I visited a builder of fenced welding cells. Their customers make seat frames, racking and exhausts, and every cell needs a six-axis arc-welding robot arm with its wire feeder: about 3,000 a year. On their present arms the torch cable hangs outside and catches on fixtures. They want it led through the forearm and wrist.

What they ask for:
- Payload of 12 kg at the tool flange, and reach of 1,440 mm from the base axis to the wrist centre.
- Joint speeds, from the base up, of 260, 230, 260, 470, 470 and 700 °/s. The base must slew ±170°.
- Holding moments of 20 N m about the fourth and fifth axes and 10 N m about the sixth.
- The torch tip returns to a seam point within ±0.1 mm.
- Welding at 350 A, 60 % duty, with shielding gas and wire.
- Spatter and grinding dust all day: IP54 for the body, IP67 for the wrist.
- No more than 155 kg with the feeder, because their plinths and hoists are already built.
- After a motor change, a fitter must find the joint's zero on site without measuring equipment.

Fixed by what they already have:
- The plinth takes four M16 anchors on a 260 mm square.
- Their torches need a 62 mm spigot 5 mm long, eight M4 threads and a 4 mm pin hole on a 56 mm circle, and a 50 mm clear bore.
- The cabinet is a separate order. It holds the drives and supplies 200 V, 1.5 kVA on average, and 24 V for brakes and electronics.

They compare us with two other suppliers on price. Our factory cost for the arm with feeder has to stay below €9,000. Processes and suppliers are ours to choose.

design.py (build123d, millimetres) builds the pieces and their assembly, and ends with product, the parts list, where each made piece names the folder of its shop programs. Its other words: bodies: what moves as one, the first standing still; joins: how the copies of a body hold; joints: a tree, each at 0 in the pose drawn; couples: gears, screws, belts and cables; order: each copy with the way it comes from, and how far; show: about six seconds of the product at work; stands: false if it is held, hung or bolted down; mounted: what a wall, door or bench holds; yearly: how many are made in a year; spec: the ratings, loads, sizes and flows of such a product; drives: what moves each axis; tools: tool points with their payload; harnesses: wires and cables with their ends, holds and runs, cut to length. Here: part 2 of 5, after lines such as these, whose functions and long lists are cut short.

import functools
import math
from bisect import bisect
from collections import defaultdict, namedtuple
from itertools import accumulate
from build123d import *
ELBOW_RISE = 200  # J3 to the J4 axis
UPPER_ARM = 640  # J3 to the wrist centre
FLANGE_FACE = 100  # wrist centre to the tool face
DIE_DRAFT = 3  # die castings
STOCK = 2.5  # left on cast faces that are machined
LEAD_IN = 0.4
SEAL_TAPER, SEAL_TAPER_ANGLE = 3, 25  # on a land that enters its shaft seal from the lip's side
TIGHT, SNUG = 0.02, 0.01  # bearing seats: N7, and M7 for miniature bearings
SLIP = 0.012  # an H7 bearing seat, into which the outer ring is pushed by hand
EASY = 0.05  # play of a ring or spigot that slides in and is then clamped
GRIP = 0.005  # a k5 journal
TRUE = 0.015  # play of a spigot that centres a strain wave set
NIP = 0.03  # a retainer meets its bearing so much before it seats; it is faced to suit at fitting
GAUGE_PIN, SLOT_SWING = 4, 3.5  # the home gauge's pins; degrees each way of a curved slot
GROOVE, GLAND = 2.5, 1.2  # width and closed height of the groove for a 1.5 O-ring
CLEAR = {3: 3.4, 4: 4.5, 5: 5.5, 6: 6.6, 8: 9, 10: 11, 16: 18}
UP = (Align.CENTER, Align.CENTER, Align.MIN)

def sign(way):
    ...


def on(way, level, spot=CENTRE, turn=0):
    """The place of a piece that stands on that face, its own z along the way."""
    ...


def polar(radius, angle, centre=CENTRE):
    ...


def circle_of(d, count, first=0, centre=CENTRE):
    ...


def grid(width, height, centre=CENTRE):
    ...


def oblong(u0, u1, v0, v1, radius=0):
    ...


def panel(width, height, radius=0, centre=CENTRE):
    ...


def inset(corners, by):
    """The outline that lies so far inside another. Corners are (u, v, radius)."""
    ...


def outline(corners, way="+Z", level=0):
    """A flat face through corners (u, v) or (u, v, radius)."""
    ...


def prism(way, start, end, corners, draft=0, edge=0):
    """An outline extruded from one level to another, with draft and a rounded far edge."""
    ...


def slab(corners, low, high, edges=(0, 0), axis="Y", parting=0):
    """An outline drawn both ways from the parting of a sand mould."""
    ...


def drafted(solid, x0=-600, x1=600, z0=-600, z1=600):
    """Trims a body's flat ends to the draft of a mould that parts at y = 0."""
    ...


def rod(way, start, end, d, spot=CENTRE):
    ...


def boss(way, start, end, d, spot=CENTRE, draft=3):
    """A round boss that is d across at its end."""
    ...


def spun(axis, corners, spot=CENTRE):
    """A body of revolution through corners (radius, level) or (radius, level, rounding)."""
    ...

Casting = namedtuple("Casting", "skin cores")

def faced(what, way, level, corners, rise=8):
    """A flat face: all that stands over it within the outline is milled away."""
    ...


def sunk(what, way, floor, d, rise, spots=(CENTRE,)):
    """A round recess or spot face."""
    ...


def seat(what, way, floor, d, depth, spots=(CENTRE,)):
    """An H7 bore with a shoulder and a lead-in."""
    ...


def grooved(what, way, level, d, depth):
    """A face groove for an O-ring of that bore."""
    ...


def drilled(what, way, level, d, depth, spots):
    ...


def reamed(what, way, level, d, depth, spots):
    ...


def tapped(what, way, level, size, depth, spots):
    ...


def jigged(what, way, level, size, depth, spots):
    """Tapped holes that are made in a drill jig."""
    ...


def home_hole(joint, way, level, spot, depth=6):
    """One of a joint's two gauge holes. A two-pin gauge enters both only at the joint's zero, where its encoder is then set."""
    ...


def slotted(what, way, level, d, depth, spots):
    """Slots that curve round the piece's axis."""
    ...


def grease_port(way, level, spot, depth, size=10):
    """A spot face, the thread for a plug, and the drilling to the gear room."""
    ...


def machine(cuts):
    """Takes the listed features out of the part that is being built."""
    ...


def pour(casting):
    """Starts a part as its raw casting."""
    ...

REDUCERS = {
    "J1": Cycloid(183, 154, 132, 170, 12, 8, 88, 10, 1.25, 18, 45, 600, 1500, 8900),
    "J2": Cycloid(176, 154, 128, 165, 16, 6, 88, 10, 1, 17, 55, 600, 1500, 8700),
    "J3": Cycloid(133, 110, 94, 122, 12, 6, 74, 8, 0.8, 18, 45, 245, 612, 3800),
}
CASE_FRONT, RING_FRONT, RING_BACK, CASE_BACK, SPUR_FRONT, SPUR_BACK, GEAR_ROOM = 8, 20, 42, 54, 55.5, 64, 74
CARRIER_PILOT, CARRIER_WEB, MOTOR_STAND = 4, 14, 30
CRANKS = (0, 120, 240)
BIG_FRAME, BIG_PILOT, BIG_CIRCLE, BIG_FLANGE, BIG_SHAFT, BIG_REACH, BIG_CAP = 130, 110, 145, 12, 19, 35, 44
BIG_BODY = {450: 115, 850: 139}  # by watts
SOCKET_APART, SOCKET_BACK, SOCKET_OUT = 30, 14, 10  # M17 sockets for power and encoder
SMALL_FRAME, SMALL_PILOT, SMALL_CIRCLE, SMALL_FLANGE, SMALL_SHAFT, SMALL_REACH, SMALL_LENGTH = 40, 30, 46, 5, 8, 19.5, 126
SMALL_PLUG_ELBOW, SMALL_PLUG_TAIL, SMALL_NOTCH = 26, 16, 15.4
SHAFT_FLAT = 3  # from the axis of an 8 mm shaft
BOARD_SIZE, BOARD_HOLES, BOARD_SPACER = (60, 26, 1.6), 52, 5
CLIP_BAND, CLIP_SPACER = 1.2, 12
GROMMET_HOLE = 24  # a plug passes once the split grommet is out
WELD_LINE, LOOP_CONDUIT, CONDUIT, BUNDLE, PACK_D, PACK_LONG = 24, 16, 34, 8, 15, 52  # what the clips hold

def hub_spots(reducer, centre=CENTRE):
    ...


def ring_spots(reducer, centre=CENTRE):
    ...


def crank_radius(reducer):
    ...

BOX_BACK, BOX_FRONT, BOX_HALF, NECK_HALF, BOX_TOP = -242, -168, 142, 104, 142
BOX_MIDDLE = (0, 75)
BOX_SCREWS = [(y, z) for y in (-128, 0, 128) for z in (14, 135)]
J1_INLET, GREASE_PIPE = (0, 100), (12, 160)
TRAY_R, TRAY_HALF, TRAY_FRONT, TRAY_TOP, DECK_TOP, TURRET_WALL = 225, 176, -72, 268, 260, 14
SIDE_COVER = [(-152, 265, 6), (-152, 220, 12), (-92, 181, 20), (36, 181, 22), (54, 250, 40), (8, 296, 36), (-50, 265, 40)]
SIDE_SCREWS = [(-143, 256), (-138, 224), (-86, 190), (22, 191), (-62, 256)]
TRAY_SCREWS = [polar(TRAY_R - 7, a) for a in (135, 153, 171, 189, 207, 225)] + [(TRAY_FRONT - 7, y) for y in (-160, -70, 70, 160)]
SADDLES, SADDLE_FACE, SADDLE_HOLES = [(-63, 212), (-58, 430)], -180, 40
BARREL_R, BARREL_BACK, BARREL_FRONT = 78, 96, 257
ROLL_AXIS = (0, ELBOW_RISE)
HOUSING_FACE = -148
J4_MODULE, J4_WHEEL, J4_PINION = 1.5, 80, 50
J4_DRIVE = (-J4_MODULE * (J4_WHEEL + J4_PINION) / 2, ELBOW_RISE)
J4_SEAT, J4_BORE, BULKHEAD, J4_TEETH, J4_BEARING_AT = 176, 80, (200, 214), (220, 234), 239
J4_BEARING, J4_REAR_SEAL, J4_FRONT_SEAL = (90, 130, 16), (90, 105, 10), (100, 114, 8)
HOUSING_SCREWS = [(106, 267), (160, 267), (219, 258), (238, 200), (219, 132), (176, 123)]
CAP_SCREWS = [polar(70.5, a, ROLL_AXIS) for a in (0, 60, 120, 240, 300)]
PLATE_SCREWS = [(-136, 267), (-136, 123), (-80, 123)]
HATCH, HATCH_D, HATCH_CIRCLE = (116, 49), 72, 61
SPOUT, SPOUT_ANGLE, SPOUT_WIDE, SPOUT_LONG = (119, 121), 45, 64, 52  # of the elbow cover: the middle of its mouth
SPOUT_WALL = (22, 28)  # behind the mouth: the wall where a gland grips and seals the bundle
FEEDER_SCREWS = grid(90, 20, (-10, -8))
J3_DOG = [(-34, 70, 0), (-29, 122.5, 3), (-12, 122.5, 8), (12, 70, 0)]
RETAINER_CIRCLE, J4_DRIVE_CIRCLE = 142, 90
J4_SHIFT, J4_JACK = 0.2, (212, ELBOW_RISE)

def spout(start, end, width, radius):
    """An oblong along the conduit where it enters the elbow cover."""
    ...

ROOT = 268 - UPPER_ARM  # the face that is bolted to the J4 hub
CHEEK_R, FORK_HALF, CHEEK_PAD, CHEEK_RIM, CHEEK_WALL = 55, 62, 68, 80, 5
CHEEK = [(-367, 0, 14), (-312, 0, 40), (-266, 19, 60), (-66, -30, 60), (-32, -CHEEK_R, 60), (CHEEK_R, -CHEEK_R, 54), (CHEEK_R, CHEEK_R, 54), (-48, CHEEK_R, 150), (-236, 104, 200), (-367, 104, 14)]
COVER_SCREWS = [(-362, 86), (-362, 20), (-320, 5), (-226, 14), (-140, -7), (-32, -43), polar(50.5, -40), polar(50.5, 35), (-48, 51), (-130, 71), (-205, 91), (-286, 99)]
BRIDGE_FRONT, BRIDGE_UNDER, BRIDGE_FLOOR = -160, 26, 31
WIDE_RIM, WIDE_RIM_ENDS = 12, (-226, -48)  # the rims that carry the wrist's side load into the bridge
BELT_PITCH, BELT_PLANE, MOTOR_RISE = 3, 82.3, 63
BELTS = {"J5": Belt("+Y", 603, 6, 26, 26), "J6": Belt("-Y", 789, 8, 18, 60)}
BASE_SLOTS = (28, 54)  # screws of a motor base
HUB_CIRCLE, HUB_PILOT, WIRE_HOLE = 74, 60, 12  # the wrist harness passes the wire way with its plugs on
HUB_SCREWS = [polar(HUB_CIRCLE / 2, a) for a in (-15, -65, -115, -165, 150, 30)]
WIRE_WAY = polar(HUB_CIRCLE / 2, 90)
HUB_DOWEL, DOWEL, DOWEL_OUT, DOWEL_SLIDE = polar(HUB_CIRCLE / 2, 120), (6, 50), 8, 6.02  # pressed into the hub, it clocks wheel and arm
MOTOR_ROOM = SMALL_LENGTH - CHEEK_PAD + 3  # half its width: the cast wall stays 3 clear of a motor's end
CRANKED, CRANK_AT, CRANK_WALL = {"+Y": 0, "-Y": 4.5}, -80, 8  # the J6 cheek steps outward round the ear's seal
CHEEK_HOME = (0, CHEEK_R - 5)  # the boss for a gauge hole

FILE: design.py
ARM_BOARD, ARM_RIB, ARM_BATTERY, TRUNNION_CIRCLE = (-200, 56), (18, 28), (-200, 42), 79


def pulley_radius(teeth):
    return teeth * BELT_PITCH / (2 * math.pi)


def belt_span(belt):
    """The distance of the pulleys at which the belt is taut."""
    r, big = pulley_radius(belt.small), pulley_radius(belt.large)
    free = (belt.length - math.pi * (r + big)) / 4
    return free + math.sqrt(free**2 - (big - r) ** 2 / 2)


def motor_spot(belt):
    return -math.sqrt(belt_span(belt) ** 2 - MOTOR_RISE**2), MOTOR_RISE


@functools.cache
def upper_arm_casting():
    snout = rod("+X", ROOT - 10, -250, 2 * BARREL_R - 1) & slab([(ROOT - 4.5, -90), (ROOT + 4, -90), (-262, 30), (-262, 90), (ROOT - 4.5, 90)], -90, 90)
    skin = slab(inset(CHEEK, -2), -CHEEK_RIM - STOCK, CHEEK_RIM + STOCK) + snout
    gap = prism("+Y", -FORK_HALF, FORK_HALF, [(-300, -30), (-300, BRIDGE_UNDER), (BRIDGE_FRONT, BRIDGE_UNDER, 16), (BRIDGE_FRONT, 120), (80, 120), (80, -80), (-260, -80)])
    gap += prism("+X", ROOT + 20, -255, [(-FORK_HALF, BRIDGE_UNDER, 0), (-FORK_HALF, -66, 61), (FORK_HALF, -66, 61), (FORK_HALF, BRIDGE_UNDER, 0)])
    gap += drafted(rod("+X", ROOT - 40, ROOT + 30, 46), ROOT - 30)
    crank = FORK_HALF + CRANKED["-Y"]
    gap += prism("+Z", -80, 120, [(CRANK_AT, 0), (CRANK_AT, -crank, 4), (80, -crank), (80, 0)])
    room = prism("+Y", -MOTOR_ROOM, MOTOR_ROOM, [(-357, BRIDGE_FLOOR, 4), (BRIDGE_FRONT - 6, BRIDGE_FLOOR, 10), (BRIDGE_FRONT - 6, 80, 4), (-242, 99, 100), (-357, 99, 4)])
    room += prism("+Y", -CHEEK_RIM, CHEEK_RIM, panel(66, 40, 6, (ARM_BOARD[0] - 2, ARM_BOARD[1])))  # service windows
    room += prism("+Y", 50, CHEEK_RIM, oblong(-330, -284, 38, 88, 6))
    room -= prism("+Y", *ARM_RIB, oblong(-231, BRIDGE_FRONT, BRIDGE_UNDER, 62, 4))
    for belt in BELTS.values():
        way, s = belt.way, sign(belt.way)
        pocket = prism(way, s * (FORK_HALF + CHEEK_WALL), s * (CHEEK_RIM + 20), inset(CHEEK, CHEEK_WALL))
        pocket -= [rod(way, s * FORK_HALF, s * (CHEEK_RIM + STOCK), 11, spot) for spot in COVER_SCREWS]
        rim = (way, s * FORK_HALF, s * (CHEEK_RIM + STOCK))
        pocket -= prism(*rim, oblong(*WIDE_RIM_ENDS, -80, 120)) - prism(*rim, inset(CHEEK, WIDE_RIM))
        if CRANKED[way]:
            pocket -= prism("+Z", -80, 120, [(CRANK_AT - CRANK_WALL, 0), (CRANK_AT - CRANK_WALL, -crank - CHEEK_WALL, 6), (80, -crank - CHEEK_WALL), (80, 0)])
        else:
            pocket -= rod(way, s * FORK_HALF, s * (CHEEK_RIM + STOCK), 10, CHEEK_HOME)
        pocket -= [rod(way, s * FORK_HALF, s * (CHEEK_PAD + CRANKED[way] + STOCK), 87), prism(way, s * FORK_HALF, s * (CHEEK_PAD + STOCK), panel(49, 65, 6, motor_spot(belt)))]
        room += [pocket, prism(way, s * 50, s * CHEEK_RIM, panel(45, 42, 3, motor_spot(belt))), rod(way, s * FORK_HALF, s * CHEEK_RIM, 65)]
    return Casting(skin, [gap, room])


def cheek_cuts(belt):
    way, s, pad = belt.way, sign(belt.way), CHEEK_PAD + CRANKED[belt.way]
    return [
        faced("cover face", way, s * CHEEK_RIM, inset(CHEEK, -5), 4),
        tapped("cover screws", way, s * CHEEK_RIM, 4, 8, COVER_SCREWS),
        sunk("trunnion seat", way, s * pad, 88, 4),
        seat("trunnion bore", way, s * (FORK_HALF + CRANKED[way] - 1), 70, CHEEK_PAD - FORK_HALF + 1),
        tapped("trunnion screws", way, s * pad, 4, 8, circle_of(TRUNNION_CIRCLE, 6, 45)),
        faced("motor base seat", way, s * CHEEK_PAD, panel(50, 66, 6.5, motor_spot(belt)), 4),
        tapped("motor base screws", way, s * CHEEK_PAD, 4, 12, grid(*BASE_SLOTS, motor_spot(belt))),
    ]


UPPER_ARM_CUTS = [
    *cheek_cuts(BELTS["J5"]),
    *cheek_cuts(BELTS["J6"]),
    sunk("root face", "-X", ROOT, 2 * BARREL_R + 6, 8),
    seat("hub pilot", "-X", ROOT + 3, HUB_PILOT, 3),
    sunk("torch cable bore", "-X", ROOT + 21, 50, 18),
    tapped("hub screws", "-X", ROOT, 6, 14, HUB_SCREWS),
    slotted("wire way", "-X", ROOT, WIRE_HOLE, 20, [WIRE_WAY]),
    reamed("dowel hole", "-X", ROOT, DOWEL_SLIDE, DOWEL_OUT + 1, [HUB_DOWEL]),
    home_hole("J4", "-Z", 0.5 - BARREL_R, (ROOT + 7, 0)),
    home_hole("J5", "+Z", CHEEK_R + 1, (CHEEK_HOME[0], CHEEK_PAD + 3), 7),
    jigged("board screws", "-Y", ARM_RIB[0], 3, 11, circle_of(BOARD_HOLES, 2, 0, ARM_BOARD)),
    jigged("battery clip screw", "+Y", ARM_RIB[1], 4, 12, [ARM_BATTERY]),
]


def make_upper_arm():
    with BuildPart() as arm:
        pour(upper_arm_casting())
        machine(UPPER_ARM_CUTS)
    return arm.part


# ---------------------------------------------------------------- wrist body
EAR_R, EAR_IN, EAR_OUT, WRIST_R, WRIST_BACK, WRIST_FRONT = 47, 26, 60, 59, 46, 74
J6_MODULE, J6_WHEEL, J6_PINION, BEVEL_MODULE, BEVEL_WHEEL, BEVEL_PINION = 0.8, 100, 17, 1, 30, 15
J6_SHAFT = (-J6_MODULE * (J6_WHEEL + J6_PINION) / 2, 0)
# The ear bearings' seats are tight enough to grip when the aluminium is warm, so these bearings have clearance C3
EAR_BEARING, EAR_SEAL, J6_BEARING, J6_REAR_SEAL, J6_FRONT_SEAL = (50, 65, 7), (70, 82, 6), (70, 86, 8), (55, 63, 5), (75, 85, 6)
EAR_FLOOR, J5_BEARING_AT, EAR_SEAL_AT, J6_ROOM, J6_TEETH, J6_BEARING_AT, SHAFT_BEARINGS = 37, 42, 52, 59.5, (61, 71), 76, (36, 54)
BEVEL_SEAL, BEVEL_FLOOR, PILOT_BEARING_AT = (55, 68, 5), 30.5, 27.5  # in the J6 ear
EAR_FACES = {"+Y": EAR_OUT, "-Y": -EAR_OUT - BEVEL_SEAL[2]}
EAR_LUG, EAR_LUG_TOP, RING_LUG = 42, 52, oblong(53, 67, 40, 65, 3)  # the lugs on top of ears and ring
# The head's spigot is eccentric: turning the head in its slots moves the J6 wheel 0.08 each way, to set the mesh
HEAD_CIRCLE, HEAD_SPIGOT, HEAD_THROW = 97, 88, (0, 1.3)
# Grease enters the bevel room, passes the pinion's bearings and leaves the ring gear's room
J6_INLET, J6_VENT = ("+Z", EAR_LUG_TOP, (0, -EAR_LUG)), ("+Y", EAR_OUT, (63, 11))
# Strain wave sets of size 17, from the circular spline's seat
# Six M5 at 9 kN hold a cup's boss with 77 N m by friction, against peaks of 43 at J5 and 33 at J4
SPLINE_D, SPLINE_WIDE, SPLINE_CIRCLE, CUP_D, CUP_DEEP, CUP_BOSS, CUP_FLOOR, CUP_BORE, CUP_CIRCLE, WAVE_HUB = 60, 6.5, 54, 43, 21.4, 27.2, 3.6, 11, 19, 11.1


@functools.cache
def wrist_casting():
    ears = slab([(-EAR_R, -EAR_R, 46), (16, -EAR_R, 46), (70, -24, 8), (70, 24, 8), (16, EAR_R, 46), (-EAR_R, EAR_R, 46)], EAR_FACES["-Y"] - STOCK, EAR_OUT + STOCK)
    lugs = [slab(oblong(-8, 8, 30, EAR_LUG_TOP, 2), -EAR_LUG - 8, EAR_LUG + 8), slab(RING_LUG, -20, 20)]
    ring = drafted(spun("X", [(0, WRIST_BACK - 6), (WRIST_R, WRIST_BACK + 2, 6), (WRIST_R, 90), (0, 90)]), x1=WRIST_FRONT + 4)
    gap = prism("+Z", -70, 70, oblong(-70, WRIST_BACK, -EAR_IN, EAR_IN, 5)) + drafted(rod("+X", 30, 110, 47), x1=100)
    gap -= boss("+Y", -EAR_IN - 1, 1 - EAR_IN + STOCK, 16, draft=45)  # behind the pilot bearing
    cups = [spun("Y", [(0, EAR_FLOOR + STOCK), (27.5, EAR_FLOOR + STOCK), (30, EAR_SEAL_AT + STOCK), (38, EAR_SEAL_AT + STOCK), (38, 85), (0, 85)]), rod("-Y", -33, -85, 45)]
    return Casting(ears + ring + lugs, [gap, *cups])


WRIST_CUTS = [
    *[faced("ear face", way, level, oblong(-54, 78, -54, 54, 11), 4) for way, level in EAR_FACES.items()],
    tapped("grease vent", *J6_VENT[:2], 6, 24, [J6_VENT[2]]),
    jigged("grease inlet", *J6_INLET[:2], 6, 26, [J6_INLET[2]]),
    home_hole("J5", "+Z", EAR_LUG_TOP, (0, EAR_LUG), 7),
    seat("J5 seal seat", "+Y", EAR_SEAL_AT, EAR_SEAL[1], EAR_OUT - EAR_SEAL_AT),
    sunk("trunnion room", "+Y", J5_BEARING_AT + EAR_BEARING[2], 73, 3),
    seat("J5 bearing seat", "+Y", J5_BEARING_AT, EAR_BEARING[1] - 2.5 * TIGHT, EAR_BEARING[2]),
    sunk("flexspline room", "+Y", EAR_FLOOR, 61, J5_BEARING_AT - EAR_FLOOR),
    seat("input shaft bearing seat", "+Y", EAR_FLOOR - 2.5, CUP_BORE - SNUG, 2.5),
    sunk("input shaft relief", "+Y", EAR_FLOOR - 3.5, 9, 1),
    tapped("flexspline screws", "+Y", EAR_FLOOR, 5, 12.5, circle_of(CUP_CIRCLE, 6)),
    seat("bevel room seal seat", "-Y", -EAR_OUT, BEVEL_SEAL[1], BEVEL_SEAL[2]),
    seat("support bearing seat", "-Y", EAR_BEARING[2] - EAR_OUT, EAR_BEARING[1] - 2.5 * TIGHT, EAR_BEARING[2]),
    sunk("bearing relief", "-Y", EAR_BEARING[2] - EAR_OUT + 1.5, 61, 1.5),
    sunk("bevel room", "-Y", -BEVEL_FLOOR, 50, 21),
    seat("pilot bearing seat", "-Y", -PILOT_BEARING_AT, 11 - SNUG, BEVEL_FLOOR - PILOT_BEARING_AT),
    sunk("pilot relief", "-Y", 0.6 - PILOT_BEARING_AT, 9, 0.6),
    faced("pilot boss", "+Z", -14, oblong(-14, 14, 1 - EAR_IN, 5 - EAR_IN), 28),  # by the cutter's side, from above: leaves 25 to the centre line
    sunk("head face", "+X", WRIST_FRONT, 2 * WRIST_R + 6, 8),
    seat("head pilot", "+X", WRIST_FRONT - 2.5, HEAD_SPIGOT, 2.5, [HEAD_THROW]),
    sunk("ring gear room", "+X", J6_ROOM, 85, WRIST_FRONT - J6_ROOM),
    seat("J6 seal seat", "+X", J6_ROOM - J6_REAR_SEAL[2], J6_REAR_SEAL[1], J6_REAR_SEAL[2]),
    sunk("ring gear relief", "+X", 51, 57, 3.5),
    sunk("torch cable bore", "+X", WRIST_BACK - 6, 50, 11),
    seat("pinion shaft bore", "+X", SHAFT_BEARINGS[0], 19 - SNUG, WRIST_FRONT - SHAFT_BEARINGS[0], [J6_SHAFT]),
    drilled("pinion shaft way", "+X", SHAFT_BEARINGS[0], 15, 16, [J6_SHAFT]),
    tapped("head screws", "+X", WRIST_FRONT, 4, 12, circle_of(HEAD_CIRCLE, 8, 22.5)),
]


def make_wrist_body():
    with BuildPart() as body:
        pour(wrist_casting())
        machine(WRIST_CUTS)
    return body.part


# ---------------------------------------------------------------- die-cast covers, each on its joint face at z = 0
COVER_WALL, COVER_LIP, ARM_COVER_HIGH = 2.4, 3.5, 10.5
GASKET, GASKET_SHUT = 1, 0.8  # as cut, and as the cover's screws squeeze it
ELBOW_COVER = [(BARREL_BACK - 4, 272, 6), (243, 272, 46), (243, 118, 46), (BARREL_BACK - 4, 118, 6)]
ELBOW_DOME = [(95, 261), (203, 261), (232, 232), (232, 155), (206, 129), (95, 129)]
ELBOW_CROWN = [(112, 242), (192, 242), (208, 226), (208, 154), (194, 140), (112, 140)]
DOME_EAVES, DOME_HIGH = 20, 44
GLAND_NOTCH = [(-13, 0, 0), (13, 0, 0), (11, 29, 9), (-11, 29, 9)]


@functools.cache
def arm_cover_casting(hand):
    """hand: 1 covers the J6 belt, -1 the J5 belt."""
    shape, screws = [(x, hand * z, r) for x, z, r in CHEEK], [(x, hand * z) for x, z in COVER_SCREWS]
    skin = prism("+Z", 0, ARM_COVER_HIGH, shape, DIE_DRAFT, 3) - [boss("-Z", ARM_COVER_HIGH + 1, COVER_LIP, 10.6, spot) for spot in screws]
    room = prism("+Z", 0, ARM_COVER_HIGH - COVER_WALL, inset(shape, COVER_WALL + 0.4), DIE_DRAFT + 1, 1) - [boss("-Z", ARM_COVER_HIGH, -1, 14, spot, 4) for spot in screws]
    return Casting(skin, [room])


def arm_cover_cuts(hand):
    return [drilled("screw holes", "+Z", COVER_LIP, CLEAR[4], COVER_LIP + 0.1, [(x, hand * z) for x, z in COVER_SCREWS])]


def make_arm_cover(hand):
    with BuildPart() as cover:
        pour(arm_cover_casting(hand))
        machine(arm_cover_cuts(hand))
    return cover.part


def faceted(wall):
    """The elbow cover's dome, or the room under it."""
    foot, crown = ([(u, v, 0) for u, v in shape] for shape in (ELBOW_DOME, ELBOW_CROWN))
    levels = ((inset(foot, wall), 0), (inset(foot, wall + 1.2), DOME_EAVES - wall / 2), (inset(crown, wall / 2 + 0.4 * wall), DOME_HIGH - wall))
    return Solid.make_loft([outline([(u, v, 9 - wall) for u, v, _ in shape], "+Z", z).outer_wire() for shape, z in levels], ruled=True)


@functools.cache
def elbow_cover_casting():
    skin = prism("+Z", 0, COVER_LIP, ELBOW_COVER, DIE_DRAFT, 1) + faceted(0) + prism("+Z", 0, DOME_HIGH - 1.5, spout(0, SPOUT_LONG, SPOUT_WIDE, 12), DIE_DRAFT, 8)
    room = faceted(3) + prism("+Z", 0, DOME_HIGH - 4.5, spout(12, SPOUT_LONG - 3, SPOUT_WIDE - 6, 9), DIE_DRAFT, 5)
    room -= prism("-Z", DOME_HIGH, 0, spout(-16, SPOUT_WALL[1] - 0.5, SPOUT_WIDE + 1, 8), DIE_DRAFT / 2)  # the wall round the sleeve's clip
    room -= prism("-Z", DOME_HIGH, 0, oblong(94, 106, 140, 150, 2), DIE_DRAFT)  # fills the wedge between that wall and the dome's
    room += prism("+Z", 0, DOME_HIGH - 4.5, spout(3, SPOUT_WALL[0] + 2, SPOUT_WIDE - 6, 8), DIE_DRAFT, 4)
    room += prism("+Z", 0, 37, spout(-30, SPOUT_WALL[0] - 1, 40, 19), DIE_DRAFT, 16)  # the conduit's notch
    room += prism("+X", SPOUT_WALL[0] - 6, SPOUT_WALL[1] + 6, GLAND_NOTCH).moved(on("+Z", 0, SPOUT, SPOUT_ANGLE))
    return Casting(skin, [room])


ELBOW_COVER_CUTS = [drilled("screw holes", "+Z", COVER_LIP, CLEAR[4], COVER_LIP + 1, HOUSING_SCREWS)]


def make_elbow_cover():
    with BuildPart() as cover:
        pour(elbow_cover_casting())
        machine(ELBOW_COVER_CUTS)
    return cover.part


# ---------------------------------------------------------------- turned pieces; levels are those of the link that carries them
Round = namedtuple("Round", "outside inside")
BACKLASH, LAPPED = 0.06, 0.01  # off a tooth's thickness: in a first stage, and in the lapped and set output pairs of J4 and J6
Teeth = namedtuple("Teeth", "module count start end thinned", defaults=[BACKLASH])


def steps(start, *lands):
    """A stepped contour (diameter, level), from lands (diameter, where it ends)."""
    levels = [start, *(end for _, end in lands)]
    return [(d, level) for k, (d, _) in enumerate(lands) for level in levels[k : k + 2]]


def tapered(start, *lands):
    """A stepped contour whose first land leads in under a seal's lip."""
    return [(lands[0][0] - 2 * SEAL_TAPER * math.tan(math.radians(SEAL_TAPER_ANGLE)), start), *steps(start + SEAL_TAPER, *lands)]


def broken(contour, side):
    """The contour with its outer corners chamfered. side: 1 outside, -1 in a bore."""
    padded, out = [(contour[0][0] - 9 * side, contour[0][1]), *contour, (contour[-1][0] - 9 * side, contour[-1][1])], []
    for before, (d, z), after in zip(padded, padded[1:], padded[2:]):
        if before[1] == z and side * (d - before[0]) > 1 and after[0] == d:
            out += [(d - 2 * side * LEAD_IN, z), (d, z + LEAD_IN)]
        elif after[1] == z and side * (d - after[0]) > 1 and before[0] == d:
            out += [(d, z - LEAD_IN), (d - 2 * side * LEAD_IN, z)]
        else:
            out.append((d, z))
    return out


def half_section(shape):
    inside = broken(shape.inside, -1) if shape.inside else [(0, shape.outside[0][1]), (0, shape.outside[-1][1])]
    return outline([(d / 2, z) for d, z in broken(shape.outside, 1) + inside[::-1]], "-Y")


def half_tooth(module, count, radius, thinned=BACKLASH):
    """Half the angle that a 20 degree involute tooth spans at that radius."""
    pressure = math.radians(20)
    roll = math.acos(min(module * count / 2 * math.cos(pressure) / radius, 1))
    return math.degrees((math.pi / 2 - thinned / module) / count + math.tan(pressure) - pressure - math.tan(roll) + roll)


def tooth_gaps(teeth):
    """What the hob takes from a blank. A tooth points along x."""
    module, count, start, _, thinned = teeth
    root, over = module * (count / 2 - 1.25), module * (count / 2 + 1.1)
    foot = max(root, module * count / 2 * math.cos(math.radians(20)))
    left, right = ([polar(r, 180 / count + side * (180 / count - half_tooth(module, count, r, thinned))) for r in (root, foot, (2 * foot + over) / 3, over)] for side in (1, -1))
    edges = [Edge.make_three_point_arc(*left[1:]), Edge.make_three_point_arc(left[3], polar(over, 180 / count), right[3]), Edge.make_three_point_arc(*right[1:]), Edge.make_line(left[0], right[0])]
    edges += [Edge.make_line(*flank[:2]) for flank in (left, right) if foot > root]
    return [Face(Wire(edges)).moved(Location((0, 0, start), (0, 0, 360 * k / count))) for k in range(count)]


def hob(teeth):
    add([Solid.extrude(gap, (0, 0, teeth.end - teeth.start)) for gap in tooth_gaps(teeth)], mode=Mode.SUBTRACT)


def shaft_flat(what, start, end):
    return faced(what, "+X", SHAFT_FLAT, oblong(-9, 9, start, end, 4.5 if end - start > 10 else 2), 2)


def pulley_flat(joint, origin=0):
    """The flat that drives a pulley, which stops against its end."""
    return shaft_flat("flat for the pulley", BELT_PLANE - BELTS[joint].width / 2 - 1.3 - origin, BELT_PLANE + 8 - origin)


# Input gears of J1 to J3
SHAFT_END, GEAR_SOCKET, KEY, KEYWAY_TO = MOTOR_STAND - BIG_REACH, 22, (6, 18), 12.3  # key DIN 6885


def input_teeth(joint):
    return Teeth(REDUCERS[joint].module, REDUCERS[joint].pinion, -SPUR_BACK - 2, 2 - SPUR_FRONT)


def input_gear(joint):
    module, count, start, end, _ = input_teeth(joint)
    tip, neck = module * (count + 2), math.floor(module * (count - 2.5) - 0.2)
    return Round(steps(start, (tip, end), (neck, end + 16), (tip, SHAFT_END - 7), (30, GEAR_SOCKET)), steps(start, (CLEAR[5], SHAFT_END), (BIG_SHAFT, GEAR_SOCKET)))


def make_input_gear(joint):
    with BuildPart() as gear:
        revolve(half_section(input_gear(joint)), Axis.Z)
        hob(input_teeth(joint))
        extrude(outline(oblong(0, KEYWAY_TO, -KEY[0] / 2, KEY[0] / 2)), GEAR_SOCKET, mode=Mode.SUBTRACT)
    return gear.part


# J4
J4_MOTOR_AT, J4_HOUSING_AT, J4_SPLINE_AT, J4_NOSE = 156, 163, 175.5, 218
J4_CUP_AT, J4_BEARING_END, HUB_FACE = J4_SPLINE_AT + CUP_DEEP, J4_BEARING_AT + J4_BEARING[2], ROOT + UPPER_ARM
SLEEVE_D, TORCH_BORE, SLEEVE_ENDS = 55, 50, (76, HUB_FACE + 2)
# A greased O-ring in the hub runs on a turned land of the sleeve, and shuts the barrel off from the torch bore
SLEEVE_RING, SLEEVE_RING_AT, HUB_GROOVE_D = (54, 2), HUB_FACE - 3, 57.5
SLEEVE_LAND_AT, SLEEVE_TAPER, SLEEVE_TAPER_ANGLE = SLEEVE_RING_AT - 5, 2, 20
SLEEVE_LAND = [*steps(SLEEVE_LAND_AT, (SLEEVE_RING[0], SLEEVE_ENDS[1] - SLEEVE_TAPER)),
               (SLEEVE_RING[0] - 2 * SLEEVE_TAPER * math.tan(math.radians(SLEEVE_TAPER_ANGLE)), SLEEVE_ENDS[1])]
WHEEL_CLIP = polar(33, 172)
WHEEL_SCREWS = [polar(HUB_CIRCLE / 2, angle) for angle in (60, 220)]  # keep wheel, bearing and hub together without the arm
PINION_BEARING, PINION_SHOULDER = (30, 42, 7), 33
# An end plate under the cup's boss overlaps the rear bearing's inner ring, so the pinion is located both ways
END_PLATE, END_FLOAT = 1, 0.1
J4_JOURNAL_AT = J4_CUP_AT + END_PLATE
J4_REAR_BEARING_AT = J4_JOURNAL_AT + END_FLOAT
J4_WHEEL_TEETH, J4_PINION_TEETH = Teeth(J4_MODULE, J4_WHEEL, *J4_TEETH, LAPPED), Teeth(J4_MODULE, J4_PINION, *J4_TEETH, LAPPED)
J4_WHEEL_SHAPE = Round(tapered(BULKHEAD[0], (J4_REAR_SEAL[0], J4_TEETH[0]), (J4_MODULE * (J4_WHEEL + 2), J4_TEETH[1]), (100, J4_BEARING_AT)),
                       steps(BULKHEAD[0], (SLEEVE_D + 2, J4_BEARING_AT - 3), (J4_BEARING[0] + 0.05, J4_BEARING_AT)))
J4_WHEEL_CUTS = [drilled("arm screws", "-Z", BULKHEAD[0], CLEAR[6], 37, HUB_SCREWS), slotted("wire way", "-Z", BULKHEAD[0], WIRE_HOLE, 37, [WIRE_WAY]),
                 tapped("clip screw", "-Z", BULKHEAD[0], 4, 8, [WHEEL_CLIP]),
                 tapped("hub screws", "+Z", J4_BEARING_AT - 3, 5, 10, WHEEL_SCREWS), reamed("dowel hole", "+Z", J4_BEARING_AT - 3, DOWEL_SLIDE, 11, [HUB_DOWEL])]
J4_HUB_SHAPE = Round(steps(J4_BEARING_AT - 2.8, (J4_BEARING[0] - 0.02, J4_BEARING_END), (J4_FRONT_SEAL[0], HUB_FACE), (HUB_PILOT - 0.04, HUB_FACE + 2.8)),
                     steps(J4_BEARING_AT - 2.8, (SLEEVE_D + 2, SLEEVE_LAND_AT + 1.5), (SLEEVE_RING[0] + 1, HUB_FACE + 2.8)))
J4_HUB_CUTS = [drilled("arm screws", "+Z", HUB_FACE, CLEAR[6], 33, HUB_SCREWS), slotted("wire way", "+Z", HUB_FACE, WIRE_HOLE, 33, [WIRE_WAY]),
               sunk("counterbores", "+Z", HUB_FACE - 5.4, 9.5, 5.4, WHEEL_SCREWS), drilled("wheel screws", "+Z", HUB_FACE - 5.4, CLEAR[5], 28, WHEEL_SCREWS),
               reamed("dowel hole", "+Z", HUB_FACE, DOWEL[0], 33, [HUB_DOWEL])]
J4_RETAINER_FACE = HUB_FACE - 1
J4_RETAINER_SHAPE = Round(steps(J4_BEARING_END - NIP, (J4_BEARING[1] - 0.15, BARREL_FRONT), (2 * BARREL_R, J4_RETAINER_FACE)),
                          steps(J4_BEARING_END - NIP, (118, J4_BEARING_END + 1), (106, J4_RETAINER_FACE - 8.5), (J4_FRONT_SEAL[1], J4_RETAINER_FACE)))
J4_RETAINER_CUTS = [sunk("counterbores", "+Z", J4_RETAINER_FACE - 5.4, 9.5, 5.4, circle_of(RETAINER_CIRCLE, 8, 22.5)),
                    drilled("screw holes", "+Z", J4_RETAINER_FACE - 5.4, CLEAR[5], 6, circle_of(RETAINER_CIRCLE, 8, 22.5))]
ADAPTER_CIRCLE, ADAPTER_TURN, ADAPTER_NOSE = 69, 20, J4_HOUSING_AT + 2
J4_PORT = ("-X", -48.5, (0, 169.5))
# The front bearing comes in on the pinion, whose teeth cover its outer ring: that seat is H7, and only the rear one is a press fit
J4_HOUSING_SHAPE = Round(steps(J4_HOUSING_AT, (100, J4_SEAT), (J4_BORE - 2 * J4_SHIFT, J4_NOSE)),
                         steps(J4_HOUSING_AT, (SPLINE_D, J4_SPLINE_AT), (CUP_D + 3, J4_CUP_AT + 1), (PINION_BEARING[1] - TIGHT, J4_REAR_BEARING_AT + 7), (38, J4_NOSE - 7),
                               (PINION_BEARING[1] + SLIP, J4_NOSE)))
J4_HOUSING_CUTS = [drilled("flange screws", "-Z", J4_HOUSING_AT, CLEAR[5], 14, circle_of(J4_DRIVE_CIRCLE, 4, 45)),
                   tapped("adapter screws", "-Z", J4_HOUSING_AT, 4, 8, circle_of(ADAPTER_CIRCLE, 4, ADAPTER_TURN)),
                   tapped("circular spline screws", "-Z", J4_SPLINE_AT, 3, 7, circle_of(SPLINE_CIRCLE, 12)), *grease_port(*J4_PORT, 20, 6)]
J4_ADAPTER_SHAPE = Round(steps(J4_MOTOR_AT, (78, J4_HOUSING_AT), (SPLINE_D - TRUE, ADAPTER_NOSE)), steps(J4_MOTOR_AT, (SMALL_PILOT, ADAPTER_NOSE)))
J4_ADAPTER_CUTS = [drilled("screw holes", "-Z", J4_MOTOR_AT, CLEAR[4], 7, circle_of(ADAPTER_CIRCLE, 4, ADAPTER_TURN)), tapped("motor screws", "-Z", J4_MOTOR_AT, 4, 6.1, circle_of(SMALL_CIRCLE, 4, 45))]
J4_PINION_SHAPE = Round(steps(J4_CUP_AT - 2, (CUP_BORE - 0.02, J4_JOURNAL_AT), (PINION_BEARING[0] + GRIP, J4_NOSE), (PINION_SHOULDER, J4_TEETH[0]),
                              (J4_MODULE * (J4_PINION + 2), J4_TEETH[1])), None)
J4_PINION_CUTS = [tapped("flexspline screws", "-Z", J4_JOURNAL_AT, 5, 12, circle_of(CUP_CIRCLE, 6))]
PLATE_THICK = 2.5
CAP_FACE = BARREL_BACK - GASKET_SHUT - PLATE_THICK
REAR_CAP_SHAPE = Round([(96, 70), (130, 84), *steps(CAP_FACE - 5, (130, CAP_FACE - 5), (152, CAP_FACE))[1:]], steps(70, (TORCH_BORE, SLEEVE_ENDS[0]), (SLEEVE_D + 0.1, CAP_FACE)))
REAR_CAP_CUTS = [drilled("screw holes", "-Z", CAP_FACE - 5, CLEAR[4], 6, [(y, z - ELBOW_RISE) for y, z in CAP_SCREWS])]


def make_j4_wheel():
    with BuildPart() as wheel:
        revolve(half_section(J4_WHEEL_SHAPE), Axis.Z)
        hob(J4_WHEEL_TEETH)
        machine(J4_WHEEL_CUTS)
    return wheel.part


def make_j4_hub():
    with BuildPart() as hub:
        revolve(half_section(J4_HUB_SHAPE), Axis.Z)
        with Locations((0, 0, SLEEVE_RING_AT)):
            Cylinder(HUB_GROOVE_D / 2, GROOVE, mode=Mode.SUBTRACT)
        machine(J4_HUB_CUTS)
    return hub.part


def make_j4_retainer():
    with BuildPart() as retainer:
        revolve(half_section(J4_RETAINER_SHAPE), Axis.Z)
        machine(J4_RETAINER_CUTS)
    return retainer.part


def make_j4_housing():
    with BuildPart() as housing:
        revolve(half_section(J4_HOUSING_SHAPE), Axis.Z)
        machine(J4_HOUSING_CUTS)
    return housing.part


def make_j4_adapter():
    with BuildPart() as adapter:
        revolve(half_section(J4_ADAPTER_SHAPE), Axis.Z)
        machine(J4_ADAPTER_CUTS)
    return adapter.part


def make_j4_pinion():
    with BuildPart() as pinion:
        revolve(half_section(J4_PINION_SHAPE), Axis.Z)
        hob(J4_PINION_TEETH)
        machine(J4_PINION_CUTS)
    return pinion.part


def make_j4_end_plate():
    with BuildPart() as plate:
        Cylinder(PINION_SHOULDER / 2, END_PLATE, align=UP)
        Hole(CUP_BORE / 2 + 0.1)
        with PolarLocations(CUP_CIRCLE / 2, 6):
            Hole(CLEAR[5] / 2)
    return plate.part


def make_rear_cap():
    with BuildPart() as cap:
        revolve(half_section(REAR_CAP_SHAPE), Axis.Z)
        machine(REAR_CAP_CUTS)
    return cap.part


def make_sleeve():
    with BuildPart() as sleeve:
        with BuildSketch(Plane.XY.offset(SLEEVE_ENDS[0])):
            Circle(SLEEVE_D / 2)
            Circle(TORCH_BORE / 2, mode=Mode.SUBTRACT)
        extrude(amount=SLEEVE_ENDS[1] - SLEEVE_ENDS[0])
        revolve(outline([*((d / 2, z) for d, z in SLEEVE_LAND), (SLEEVE_D, SLEEVE_ENDS[1]), (SLEEVE_D, SLEEVE_LAND_AT)], "-Y"), Axis.Z, mode=Mode.SUBTRACT)
    return sleeve.part


# J5 and the trunnions
J5_SPLINE_AT, TRUNNION_FACE, INPUT_BEARING_AT, CAP_TOP = EAR_FLOOR + CUP_DEEP, CHEEK_PAD + 4, 70.4, 76.4
CAP_RING, J5_PORTS = 66, circle_of(42, 2, 135)
TRUNNION_HOLES = drilled("flange screws", "+Z", TRUNNION_FACE, CLEAR[4], 5, circle_of(TRUNNION_CIRCLE, 6))
J5_TRUNNION_SHAPE = Round(steps(J5_BEARING_AT, (EAR_BEARING[0] - 0.02, J5_BEARING_AT + EAR_BEARING[2]), (54, 50), (EAR_SEAL[0] - EASY, CHEEK_PAD), (87, TRUNNION_FACE)),
                          steps(J5_BEARING_AT, (CUP_D + 2, J5_SPLINE_AT), (SPLINE_D, TRUNNION_FACE)))
J5_TRUNNION_CUTS = [TRUNNION_HOLES, tapped("circular spline screws", "+Z", J5_SPLINE_AT, 3, 6.3, circle_of(SPLINE_CIRCLE, 12)),
                    grooved("O-ring groove", "+Z", TRUNNION_FACE, CAP_RING, GLAND)]

J5_CAP_SHAPE = Round(steps(TRUNNION_FACE - 2, (SPLINE_D - TRUE, TRUNNION_FACE), (87, CAP_TOP)), steps(TRUNNION_FACE - 2, (16 - SNUG, INPUT_BEARING_AT + 5), (13, CAP_TOP)))
J5_CAP_CUTS = [TRUNNION_HOLES._replace(level=CAP_TOP), tapped("grease ports", "+Z", CAP_TOP, 6, 8.5, J5_PORTS)]
J5_SHAFT_SHAPE = Round(steps(EAR_FLOOR - 2.5, (5, EAR_FLOOR + 2.5), (6.5, J5_SPLINE_AT - 3), (10, J5_SPLINE_AT), (SMALL_SHAFT - 0.02, BELT_PLANE + 5)), None)
J5_SHAFT_CUTS = [shaft_flat("flat for the wave generator", J5_SPLINE_AT + 6, J5_SPLINE_AT + 11.5), pulley_flat("J5")]
# The J6 trunnion's flange is faced to suit at fitting, which takes the end play out of the two ear bearings
# The bevel pinion is straddled by a 608 here and a 685 in the ear, 42 apart: at peak torque they carry 340 and 115 N of 1370 and 280
BEVEL_BEARING, BEVEL_BEARING_AT = (8, 22, 7), 68.4
J6_TRUNNION_SHAPE = Round(steps(EAR_OUT - EAR_BEARING[2], (EAR_BEARING[0] - 0.02, EAR_OUT), (BEVEL_SEAL[0], 1 - EAR_FACES["-Y"]), (EAR_SEAL[0] - EASY, CHEEK_PAD + CRANKED["-Y"]), (87, CAP_TOP)),
                          steps(EAR_OUT - EAR_BEARING[2], (44, BEVEL_BEARING_AT - 1), (BEVEL_BEARING[1] - SNUG, BEVEL_BEARING_AT + BEVEL_BEARING[2]), (19, CAP_TOP)))
J6_TRUNNION_CUTS = [TRUNNION_HOLES._replace(level=CAP_TOP)]


def make_j5_trunnion():
    with BuildPart() as trunnion:
        revolve(half_section(J5_TRUNNION_SHAPE), Axis.Z)
        machine(J5_TRUNNION_CUTS)
    return trunnion.part


def make_j5_cap():
    with BuildPart() as cap:
        revolve(half_section(J5_CAP_SHAPE), Axis.Z)
        machine(J5_CAP_CUTS)
    return cap.part


def make_j5_shaft():
    with BuildPart() as shaft:
        revolve(half_section(J5_SHAFT_SHAPE), Axis.Z)
        machine(J5_SHAFT_CUTS)
    return shaft.part


def make_j6_trunnion():
    with BuildPart() as trunnion:
        revolve(half_section(J6_TRUNNION_SHAPE), Axis.Z)
        machine(J6_TRUNNION_CUTS)
    return trunnion.part


# J6 and the tool flange
HEAD_FACE, RING_FACE, GEAR_CIRCLE, FLANGE_RING = 82.5, 93, 62, 53
J6_BEARING_END = J6_BEARING_AT + J6_BEARING[2]
J6_WHEEL_TEETH, J6_PINION_TEETH = Teeth(J6_MODULE, J6_WHEEL, *J6_TEETH, LAPPED), Teeth(J6_MODULE, J6_PINION, *J6_TEETH, LAPPED)
BEVEL_HUB = 18
J6_PINION_SHAPE = Round(steps(8, (SMALL_SHAFT - 0.02, BEVEL_HUB), (10 + GRIP, SHAFT_BEARINGS[1] + 5), (11.4, J6_TEETH[0]), (J6_MODULE * (J6_PINION + 2), J6_TEETH[1])), None)
J6_PINION_CUTS = [shaft_flat("flat for the bevel wheel", 5, BEVEL_HUB)]
J6_SPACER_SHAPE = Round(steps(SHAFT_BEARINGS[0] + 5, (18.8, SHAFT_BEARINGS[1])), steps(SHAFT_BEARINGS[0] + 5, (15, SHAFT_BEARINGS[1])))
J6_WHEEL_SHAPE = Round(tapered(53, (J6_REAR_SEAL[0], J6_TEETH[0]), (J6_MODULE * (J6_WHEEL + 2), J6_TEETH[1]), (75, J6_BEARING_AT)),
                       steps(53, (TORCH_BORE, J6_BEARING_AT - 3), (J6_BEARING[0] + 0.05, J6_BEARING_AT)))
J6_WHEEL_CUTS = [sunk("counterbores", "-Z", J6_TEETH[0] + 3.4, 6, 3.4, circle_of(GEAR_CIRCLE, 8, 22.5)), drilled("screw holes", "-Z", J6_TEETH[0] + 3.4, CLEAR[3], 9.5, circle_of(GEAR_CIRCLE, 8, 22.5))]
HEAD_ECCENTRIC = steps(WRIST_FRONT - 2, (HEAD_SPIGOT - 0.04, WRIST_FRONT))
WRIST_HEAD_SHAPE = Round(steps(WRIST_FRONT - 2, (HEAD_SPIGOT + 4, WRIST_FRONT), (2 * WRIST_R, HEAD_FACE)), steps(WRIST_FRONT - 2, (82, J6_BEARING_AT), (J6_BEARING[1] + EASY, HEAD_FACE)))
WRIST_HEAD_CUTS = [slotted("screw slots", "+Z", HEAD_FACE, 5, 9, circle_of(HEAD_CIRCLE, 8, 22.5))]
SEAL_RING_SHAPE = Round(steps(HEAD_FACE, (108, RING_FACE)), steps(HEAD_FACE, (J6_BEARING[1] + EASY, J6_BEARING_END - NIP), (81, RING_FACE - 6.5), (J6_FRONT_SEAL[1], RING_FACE)))
SEAL_RING_CUTS = [sunk("counterbores", "+Z", RING_FACE - 4.4, 7.5, 4.4, circle_of(HEAD_CIRCLE, 8, 22.5)), drilled("screw holes", "+Z", RING_FACE - 4.4, CLEAR[4], 7, circle_of(HEAD_CIRCLE, 8, 22.5)),
                  reamed("J6 home hole", "+Z", RING_FACE, GAUGE_PIN, 6, [polar(HEAD_CIRCLE / 2, 90)])]  # its fellow is the tool's pin hole
TOOL_SPIGOT, TOOL_CIRCLE = 62, 56
FLANGE_SHAPE = Round(steps(J6_BEARING_AT - 2.8, (J6_BEARING[0] - 0.02, J6_BEARING_END), (J6_FRONT_SEAL[0], FLANGE_FACE - 5), (TOOL_SPIGOT, FLANGE_FACE)), steps(J6_BEARING_AT - 2.8, (TORCH_BORE, FLANGE_FACE)))
FLANGE_CUTS = [tapped("tool screws", "+Z", FLANGE_FACE, 4, 8, circle_of(TOOL_CIRCLE, 8, 22.5)), reamed("tool pin hole", "+Z", FLANGE_FACE, 4, 6, [polar(TOOL_CIRCLE / 2, 90)]),
               tapped("ring gear screws", "-Z", J6_BEARING_AT - 2.8, 3, 9, circle_of(GEAR_CIRCLE, 8, 22.5)), grooved("O-ring groove", "-Z", J6_BEARING_AT - 2.8, FLANGE_RING, GLAND - 0.2)]


def make_j6_pinion():
    with BuildPart() as pinion:
        revolve(half_section(J6_PINION_SHAPE), Axis.Z)
        hob(J6_PINION_TEETH)
        machine(J6_PINION_CUTS)
    return pinion.part


def make_j6_spacer():
    with BuildPart() as spacer:
        revolve(half_section(J6_SPACER_SHAPE), Axis.Z)
    return spacer.part


def make_j6_wheel():
    with BuildPart() as wheel:
        revolve(half_section(J6_WHEEL_SHAPE), Axis.Z)
        hob(J6_WHEEL_TEETH)
        machine(J6_WHEEL_CUTS)
    return wheel.part


def make_wrist_head():
    with BuildPart() as head:
        revolve(half_section(WRIST_HEAD_SHAPE), Axis.Z)
        (d, start), (_, end) = HEAD_ECCENTRIC
        add(spun("Z", [(d / 2 - LEAD_IN, start), (d / 2, start + LEAD_IN), (d / 2, end), (d / 2 + 5, end), (d / 2 + 5, start)], HEAD_THROW), mode=Mode.SUBTRACT)
        machine(WRIST_HEAD_CUTS)
    return head.part


def make_seal_ring():
    with BuildPart() as ring:
        revolve(half_section(SEAL_RING_SHAPE), Axis.Z)
        machine(SEAL_RING_CUTS)
    return ring.part


def make_flange():
    with BuildPart() as flange:
        revolve(half_section(FLANGE_SHAPE), Axis.Z)
        machine(FLANGE_CUTS)
    return flange.part


# ---------------------------------------------------------------- sheet pieces
LID_THICK, MOTOR_BASE_THICK, BRACKET_THICK = 5, 4, 4
BOX_LID = panel(2 * BOX_HALF - 6, 135, 6, BOX_MIDDLE)
MAIN_SOCKET, SOCKET_SCREWS, WELD_INLET, PLATE_EARTH = (72, 75), (48, 72), (-72, 75), (0, 45)
WELD_OUTLET, TRAY_SADDLE, TERMINAL_SHANK = (-132, 88), (-112, -104), 30
PLUG_ELBOW, PLUG_TAIL, PLUG_LONG = 30, 36, 50
CONNECTOR_PLATE_CUTS = [jigged("socket screws", "+Z", LID_THICK, 4, LID_THICK + 2, grid(*SOCKET_SCREWS, MAIN_SOCKET)), jigged("inlet screws", "+Z", LID_THICK, 5, LID_THICK + 2, circle_of(SADDLE_HOLES + 10, 2, 0, WELD_INLET)),
                        jigged("earth screw", "+Z", LID_THICK, 4, LID_THICK + 2, [PLATE_EARTH])]
TRAY_COVER_CUTS = [jigged("saddle and outlet screws", "+Z", LID_THICK, 5, LID_THICK + 2, circle_of(SADDLE_HOLES, 2, 0, TRAY_SADDLE) + circle_of(SADDLE_HOLES + 10, 2, 0, WELD_OUTLET))]
MOTOR_BASE_CUTS = [jigged("motor screws", "+Z", MOTOR_BASE_THICK, 4, 7, circle_of(SMALL_CIRCLE, 4, 45))]
J2_GROMMET, J4_GROMMET, SOCKET_NOTCH = (-103, 134), (J4_DRIVE[0], 246), (13, 8.5)  # the notch passes the J4 motor's sockets
J1_TAILS = circle_of(SOCKET_APART, 2, 90, (-BIG_FRAME / 2 - 1 - PLUG_ELBOW, 0))  # where the J1 plugs pass the tray cover
# The welding circuit is insulated twice: the outlet from the feeder's frame, and the frame from its bracket
FEEDER_BACK, INSULATION, BUSH_WALL, BUSH_LONG = 24, 2, 1, 4
BRACKET_X, BRACKET_NEAR, BRACKET_WEB, BRACKET_HIGH, BRACKET_SCREWS = (-150, 46), -28, FEEDER_BACK + INSULATION, 46, [(-135, 32), (-85, 32), (-35, 32)]
BRACKET_HOLE, INSULATING_PLATE = 8.2, oblong(BRACKET_X[0] - 5, -7, 12, BRACKET_HIGH + 4, 3)
BRACKET_NOTCH = oblong(J3_DOG[0][0] - 2, J3_DOG[-1][0] - 4, BRACKET_NEAR - 9, 3, 3)  # round the J3 stop dog


def make_box_gasket():
    with BuildPart() as gasket:
        with BuildSketch():
            add(outline(BOX_LID))
            add(outline(inset(BOX_LID, 13)), mode=Mode.SUBTRACT)
            with Locations(*BOX_SCREWS):
                Circle(CLEAR[5] / 2, mode=Mode.SUBTRACT)
        extrude(amount=GASKET)
    return gasket.part


def make_connector_plate():
    with BuildPart() as plate:
        with BuildSketch():
            add(outline(BOX_LID))
            with Locations(MAIN_SOCKET):
                RectangleRounded(38, 60, 4, mode=Mode.SUBTRACT)
            with Locations(WELD_INLET):
                Circle(TERMINAL_SHANK / 2 + 0.5, mode=Mode.SUBTRACT)
            with Locations(J1_INLET):
                Circle(GROMMET_HOLE / 2, mode=Mode.SUBTRACT)
            with Locations(*BOX_SCREWS):
                Circle(CLEAR[5] / 2, mode=Mode.SUBTRACT)
        extrude(amount=LID_THICK)
        machine(CONNECTOR_PLATE_CUTS)
    return plate.part


def tray_outline(wall):
    with BuildSketch(mode=Mode.PRIVATE) as shape:
        Circle(TRAY_R - wall)
        add(outline(oblong(-TRAY_R - 1, TRAY_FRONT - 1 - wall, wall - TRAY_HALF, TRAY_HALF - wall)), mode=Mode.INTERSECT)
        fillet([v for v in shape.vertices() if abs(v.Y) > 1], 6)
    return shape.sketch


def make_tray_gasket():
    """Its tongues close the cover's notches and slot: one hugs the tails of the J1 plugs, the other the J2 grommet's flange."""
    # The knife slits through which the tails are pushed in are not drawn
    with BuildPart() as gasket:
        with BuildSketch():
            add(tray_outline(0))
            add(tray_outline(TURRET_WALL + 2), mode=Mode.SUBTRACT)
            with Locations((J1_TAILS[0][0], 0)):
                RectangleRounded(32, SOCKET_APART + 32, 8)
            with Locations(J2_GROMMET):
                RectangleRounded(20, GROMMET_HOLE + 16, 2, align=(Align.MIN, Align.CENTER))
            for d, spots in ((CLEAR[5], TRAY_SCREWS), (16.8, J1_TAILS), (GROMMET_HOLE + 2.6, [J2_GROMMET])):
                with Locations(*spots):
                    Circle(d / 2, mode=Mode.SUBTRACT)
        extrude(amount=GASKET)
    return gasket.part


def make_tray_cover():
    with BuildPart() as cover:
        with BuildSketch():
            add(tray_outline(0))
            with Locations(*J1_TAILS), Locations((20, 0)):  # notches for the J1 plugs
                SlotCenterToCenter(40, 19, mode=Mode.SUBTRACT)
            with Locations(J2_GROMMET):  # the J2 leads are laid in through this slot, which the gasket closes
                Rectangle(40, 8, align=(Align.MIN, Align.CENTER), mode=Mode.SUBTRACT)
            for d, spots in ((CLEAR[5], TRAY_SCREWS), (TERMINAL_SHANK + 1, [WELD_OUTLET]), (GROMMET_HOLE, [J2_GROMMET])):
                with Locations(*spots):
                    Circle(d / 2, mode=Mode.SUBTRACT)
        extrude(amount=LID_THICK)
        machine(TRAY_COVER_CUTS)
    return cover.part


def make_side_cover():
    with BuildPart() as cover:
        extrude(outline(SIDE_COVER), PLATE_THICK)
        with Locations(*SIDE_SCREWS):
            Hole(CLEAR[5] / 2)
    return cover.part


def rear_outline():
    r = BARREL_R - 1
    return outline([(r, ELBOW_RISE + r, r - 1), (r, ELBOW_RISE - r + 1, r - 2), (-56, ELBOW_RISE - r + 1, 12), (-70, 116, 12), (HOUSING_FACE, 116, 4), (HOUSING_FACE, 274, 4)])


def make_rear_gasket():
    """It hugs the J4 motor, and so closes the plate's opening round it."""
    with BuildPart() as gasket:
        with BuildSketch():
            add(rear_outline())
            with Locations(J4_DRIVE):
                for turn in (0, 90):
                    Rectangle(SMALL_FRAME - 0.2, SMALL_FRAME - SMALL_NOTCH - 0.2, rotation=turn, mode=Mode.SUBTRACT)
                Rectangle(SOCKET_NOTCH[0], SMALL_FRAME / 2 + SOCKET_NOTCH[1], align=(Align.CENTER, Align.MIN), mode=Mode.SUBTRACT)
            for d, spots in ((CLEAR[4], CAP_SCREWS + PLATE_SCREWS), (SLEEVE_D, [ROLL_AXIS]), (GROMMET_HOLE + 3, [J4_GROMMET])):
                with Locations(*spots):
                    Circle(d / 2, mode=Mode.SUBTRACT)
        extrude(amount=GASKET)
    return gasket.part


def make_notch_plug():
    with BuildPart() as plug:
        Box(SOCKET_NOTCH[0] + 0.6, SOCKET_NOTCH[1] + 0.6, 6, align=UP)
    return plug.part


def make_elbow_gasket():
    with BuildPart() as gasket:
        with BuildSketch():
            add([outline(ELBOW_COVER), outline(spout(0, SPOUT_LONG, SPOUT_WIDE, 8))])
            add(outline(inset([(u, v, 9) for u, v in ELBOW_DOME], 3)) - outline(spout(-16, SPOUT_WALL[1], SPOUT_WIDE, 8)), mode=Mode.SUBTRACT)
            add(outline(spout(5, SPOUT_WALL[0] - 3, SPOUT_WIDE - 9, 2)), mode=Mode.SUBTRACT)  # round the sleeve's clip
            with Locations(*HOUSING_SCREWS):
                Circle(CLEAR[4] / 2, mode=Mode.SUBTRACT)
        extrude(amount=GASKET)
    return gasket.part


def make_gland():
    """The elbow cover squeezes it on to the bundle."""
    # The knife slit through which the bundle is pushed in is not drawn
    with BuildPart() as gland:
        extrude(outline([(u, max(v, 0), r) for u, v, r in inset(GLAND_NOTCH, -0.3)]), SPOUT_WALL[1] - SPOUT_WALL[0])
        with Locations((0, CONDUIT / 2 + CLIP_BAND - GASKET_SHUT)):
            Hole(BUNDLE / 2)
    return gland.part


def make_insulating_plate():
    with BuildPart() as plate:
        extrude(outline(INSULATING_PLATE), INSULATION)
        with Locations(*BRACKET_SCREWS):
            Hole(CLEAR[6] / 2)
    return plate.part


def make_rear_plate():
    with BuildPart() as plate:
        with BuildSketch():
            add(rear_outline())
            with Locations(J4_DRIVE):
                RectangleRounded(SMALL_FRAME + 1, SMALL_FRAME + 1, 2, mode=Mode.SUBTRACT)
                Rectangle(SOCKET_NOTCH[0], SMALL_FRAME / 2 + SOCKET_NOTCH[1], align=(Align.CENTER, Align.MIN), mode=Mode.SUBTRACT)
            for d, spots in ((CLEAR[4], CAP_SCREWS + PLATE_SCREWS), (SLEEVE_D + 2, [ROLL_AXIS]), (GROMMET_HOLE, [J4_GROMMET])):
                with Locations(*spots):
                    Circle(d / 2, mode=Mode.SUBTRACT)
        extrude(amount=PLATE_THICK)
    return plate.part


def make_hatch():
    with BuildPart() as hatch:
        Cylinder(HATCH_D / 2, PLATE_THICK, align=UP)
        Hole(GROMMET_HOLE / 2)
        with PolarLocations(HATCH_CIRCLE / 2, 4, 45):
            Hole(CLEAR[4] / 2)
    return hatch.part


def make_motor_base():
    with BuildPart() as base:
        with BuildSketch():
            RectangleRounded(45, 65, 6)
            Circle(SMALL_PILOT / 2 + 0.15, mode=Mode.SUBTRACT)
            with GridLocations(*BASE_SLOTS, 2, 2):  # the belt is tightened in these slots
                SlotCenterToCenter(4, CLEAR[4], mode=Mode.SUBTRACT)
        extrude(amount=MOTOR_BASE_THICK)
        machine(MOTOR_BASE_CUTS)
    return base.part


def make_arm_gasket():
    with BuildPart() as gasket:
        with BuildSketch():
            add(outline(CHEEK))
            add(outline(inset(CHEEK, CHEEK_WALL)), mode=Mode.SUBTRACT)
            with Locations(*COVER_SCREWS):
                Circle(5.5)
                Circle(CLEAR[4] / 2, mode=Mode.SUBTRACT)
            add(outline(CHEEK), mode=Mode.INTERSECT)
        extrude(amount=GASKET)
    return gasket.part


def make_feeder_bracket():
    t = BRACKET_THICK
    with BuildPart() as bracket:
        angle = [(BRACKET_NEAR, 0), (BRACKET_WEB + t, 0, 2 * t), (BRACKET_WEB + t, BRACKET_HIGH), (BRACKET_WEB, BRACKET_HIGH), (BRACKET_WEB, t, t), (BRACKET_NEAR, t)]
        extrude(outline(angle, "+X", BRACKET_X[0]), BRACKET_X[1] - BRACKET_X[0])
        extrude(outline(BRACKET_NOTCH), t, mode=Mode.SUBTRACT)
        machine([drilled("foot screws", "+Z", t, CLEAR[6], t, FEEDER_SCREWS), drilled("feeder screws", "-Y", BRACKET_WEB, BRACKET_HOLE, t, BRACKET_SCREWS)])
    return bracket.part


def make_board():
    with BuildPart() as board:
        extrude(outline(panel(*BOARD_SIZE[:2])), BOARD_SIZE[2])
        with GridLocations(BOARD_HOLES, 0, 2, 1):
            Hole(1.6)
    return board.part


# ---------------------------------------------------------------- bought units
def make_reducer_case(joint):
    r = REDUCERS[joint]
    with BuildPart() as case:
        outside = steps(-CASE_BACK, (r.body - 0.1, -RING_BACK), (r.flange, -RING_FRONT), (r.body, -CASE_FRONT))
        revolve(half_section(Round(outside, steps(-CASE_BACK, (r.carrier + 0.4, -44), (r.carrier + 8.4, -18), (r.carrier + 0.4, -CASE_FRONT)))), Axis.Z)
        revolve(outline(oblong(r.body / 2 - 1.6, r.body / 2, -49.4, -46.6), "-Y"), Axis.Z, mode=Mode.SUBTRACT)  # O-ring groove
        with Locations(*ring_spots(r)):
            Hole((r.ring_screw if joint == "J2" else CLEAR[r.ring_screw]) / 2)
    return case.part


def make_reducer_carrier(joint):
    """With its two main bearings and cycloidal discs, which are drawn as one collar."""
    r = REDUCERS[joint]
    with BuildPart() as carrier:
        outside = steps(-CASE_BACK, (r.carrier - 0.1, -43.8), (r.carrier + 8, -18.2), (r.carrier - 0.1, 0))
        revolve(half_section(Round(outside, steps(-CASE_BACK, (r.module * (r.pinion + 2) + 3, -15), (34, 0)))), Axis.Z)
        revolve(outline(oblong(r.carrier / 2 - 4.4, r.carrier / 2 - 1.6, -1.6, 0), "-Y"), Axis.Z, mode=Mode.SUBTRACT)  # O-ring groove
        with Locations(*hub_spots(r)):
            Hole(r.hub_screw / 2, 19)
        with Locations((0, 0, -CASE_BACK)), PolarLocations(crank_radius(r), len(CRANKS)):
            Cylinder(8.05, 46, align=UP, mode=Mode.SUBTRACT)
        with Locations((0, 0, -40.1)), PolarLocations(crank_radius(r), len(CRANKS)):
            Cylinder(11, 18.2, align=UP, mode=Mode.SUBTRACT)
    return carrier.part


def make_reducer_crank(joint):
    """A crankshaft with its two eccentrics and its spur gear."""
    r = REDUCERS[joint]
    with BuildPart() as crank:
        revolve(half_section(Round(steps(-SPUR_BACK - 2.5, (14, -SPUR_BACK), (r.module * (r.wheel + 2), -SPUR_FRONT), (16, -9)), None)), Axis.Z)
        hob(Teeth(r.module, r.wheel, -SPUR_BACK, -SPUR_FRONT))
        with Locations((1, 0, -40), (-1, 0, -31)):
            Cylinder(9.8, 9, align=UP)
    return crank.part


def socket_spots(watts):
    return [(side * SOCKET_APART / 2, BIG_BODY[watts] - SOCKET_BACK) for side in (-1, 1)]


def make_big_motor(watts):
    long, flat = BIG_BODY[watts], BIG_FRAME / 2 - 1
    with BuildPart() as motor:
        extrude(outline(panel(BIG_FRAME, BIG_FRAME, 26)), BIG_FLANGE)
        with BuildSketch() as frame:
            RegularPolygon(flat, 8, major_radius=False, rotation=22.5)
            fillet(frame.vertices(), 14)
        extrude(amount=long)
        with Locations((0, 0, BIG_FLANGE + 8)), PolarLocations(flat + 1, 8), GridLocations(0, 14, 1, 3):  # cooling flutes
            Cylinder(3, long - 48, align=UP, mode=Mode.SUBTRACT)
        add(spun("Z", [(0, long), (46, long), (46, long + 22, 4), (34, long + BIG_CAP, 4), (0, long + BIG_CAP)]))  # encoder cap
        revolve(half_section(Round(steps(-5, (BIG_PILOT - 0.1, 1)), None)), Axis.Z)
        add([rod("-X", 1 - flat, -flat - SOCKET_OUT, 17, spot) for spot in socket_spots(watts)])
        add(spun("Z", [(0, -5), (9.55, -5), (9.55, 14), (35, 14), (35, 80), (0, 80)]), mode=Mode.SUBTRACT)
        revolve(outline(oblong(57.1, 59.9, 0, 1.6), "-Y"), Axis.Z, mode=Mode.SUBTRACT)  # O-ring groove
        with PolarLocations(BIG_CIRCLE / 2, 4, 45):
            Hole(CLEAR[8] / 2)
    return motor.part
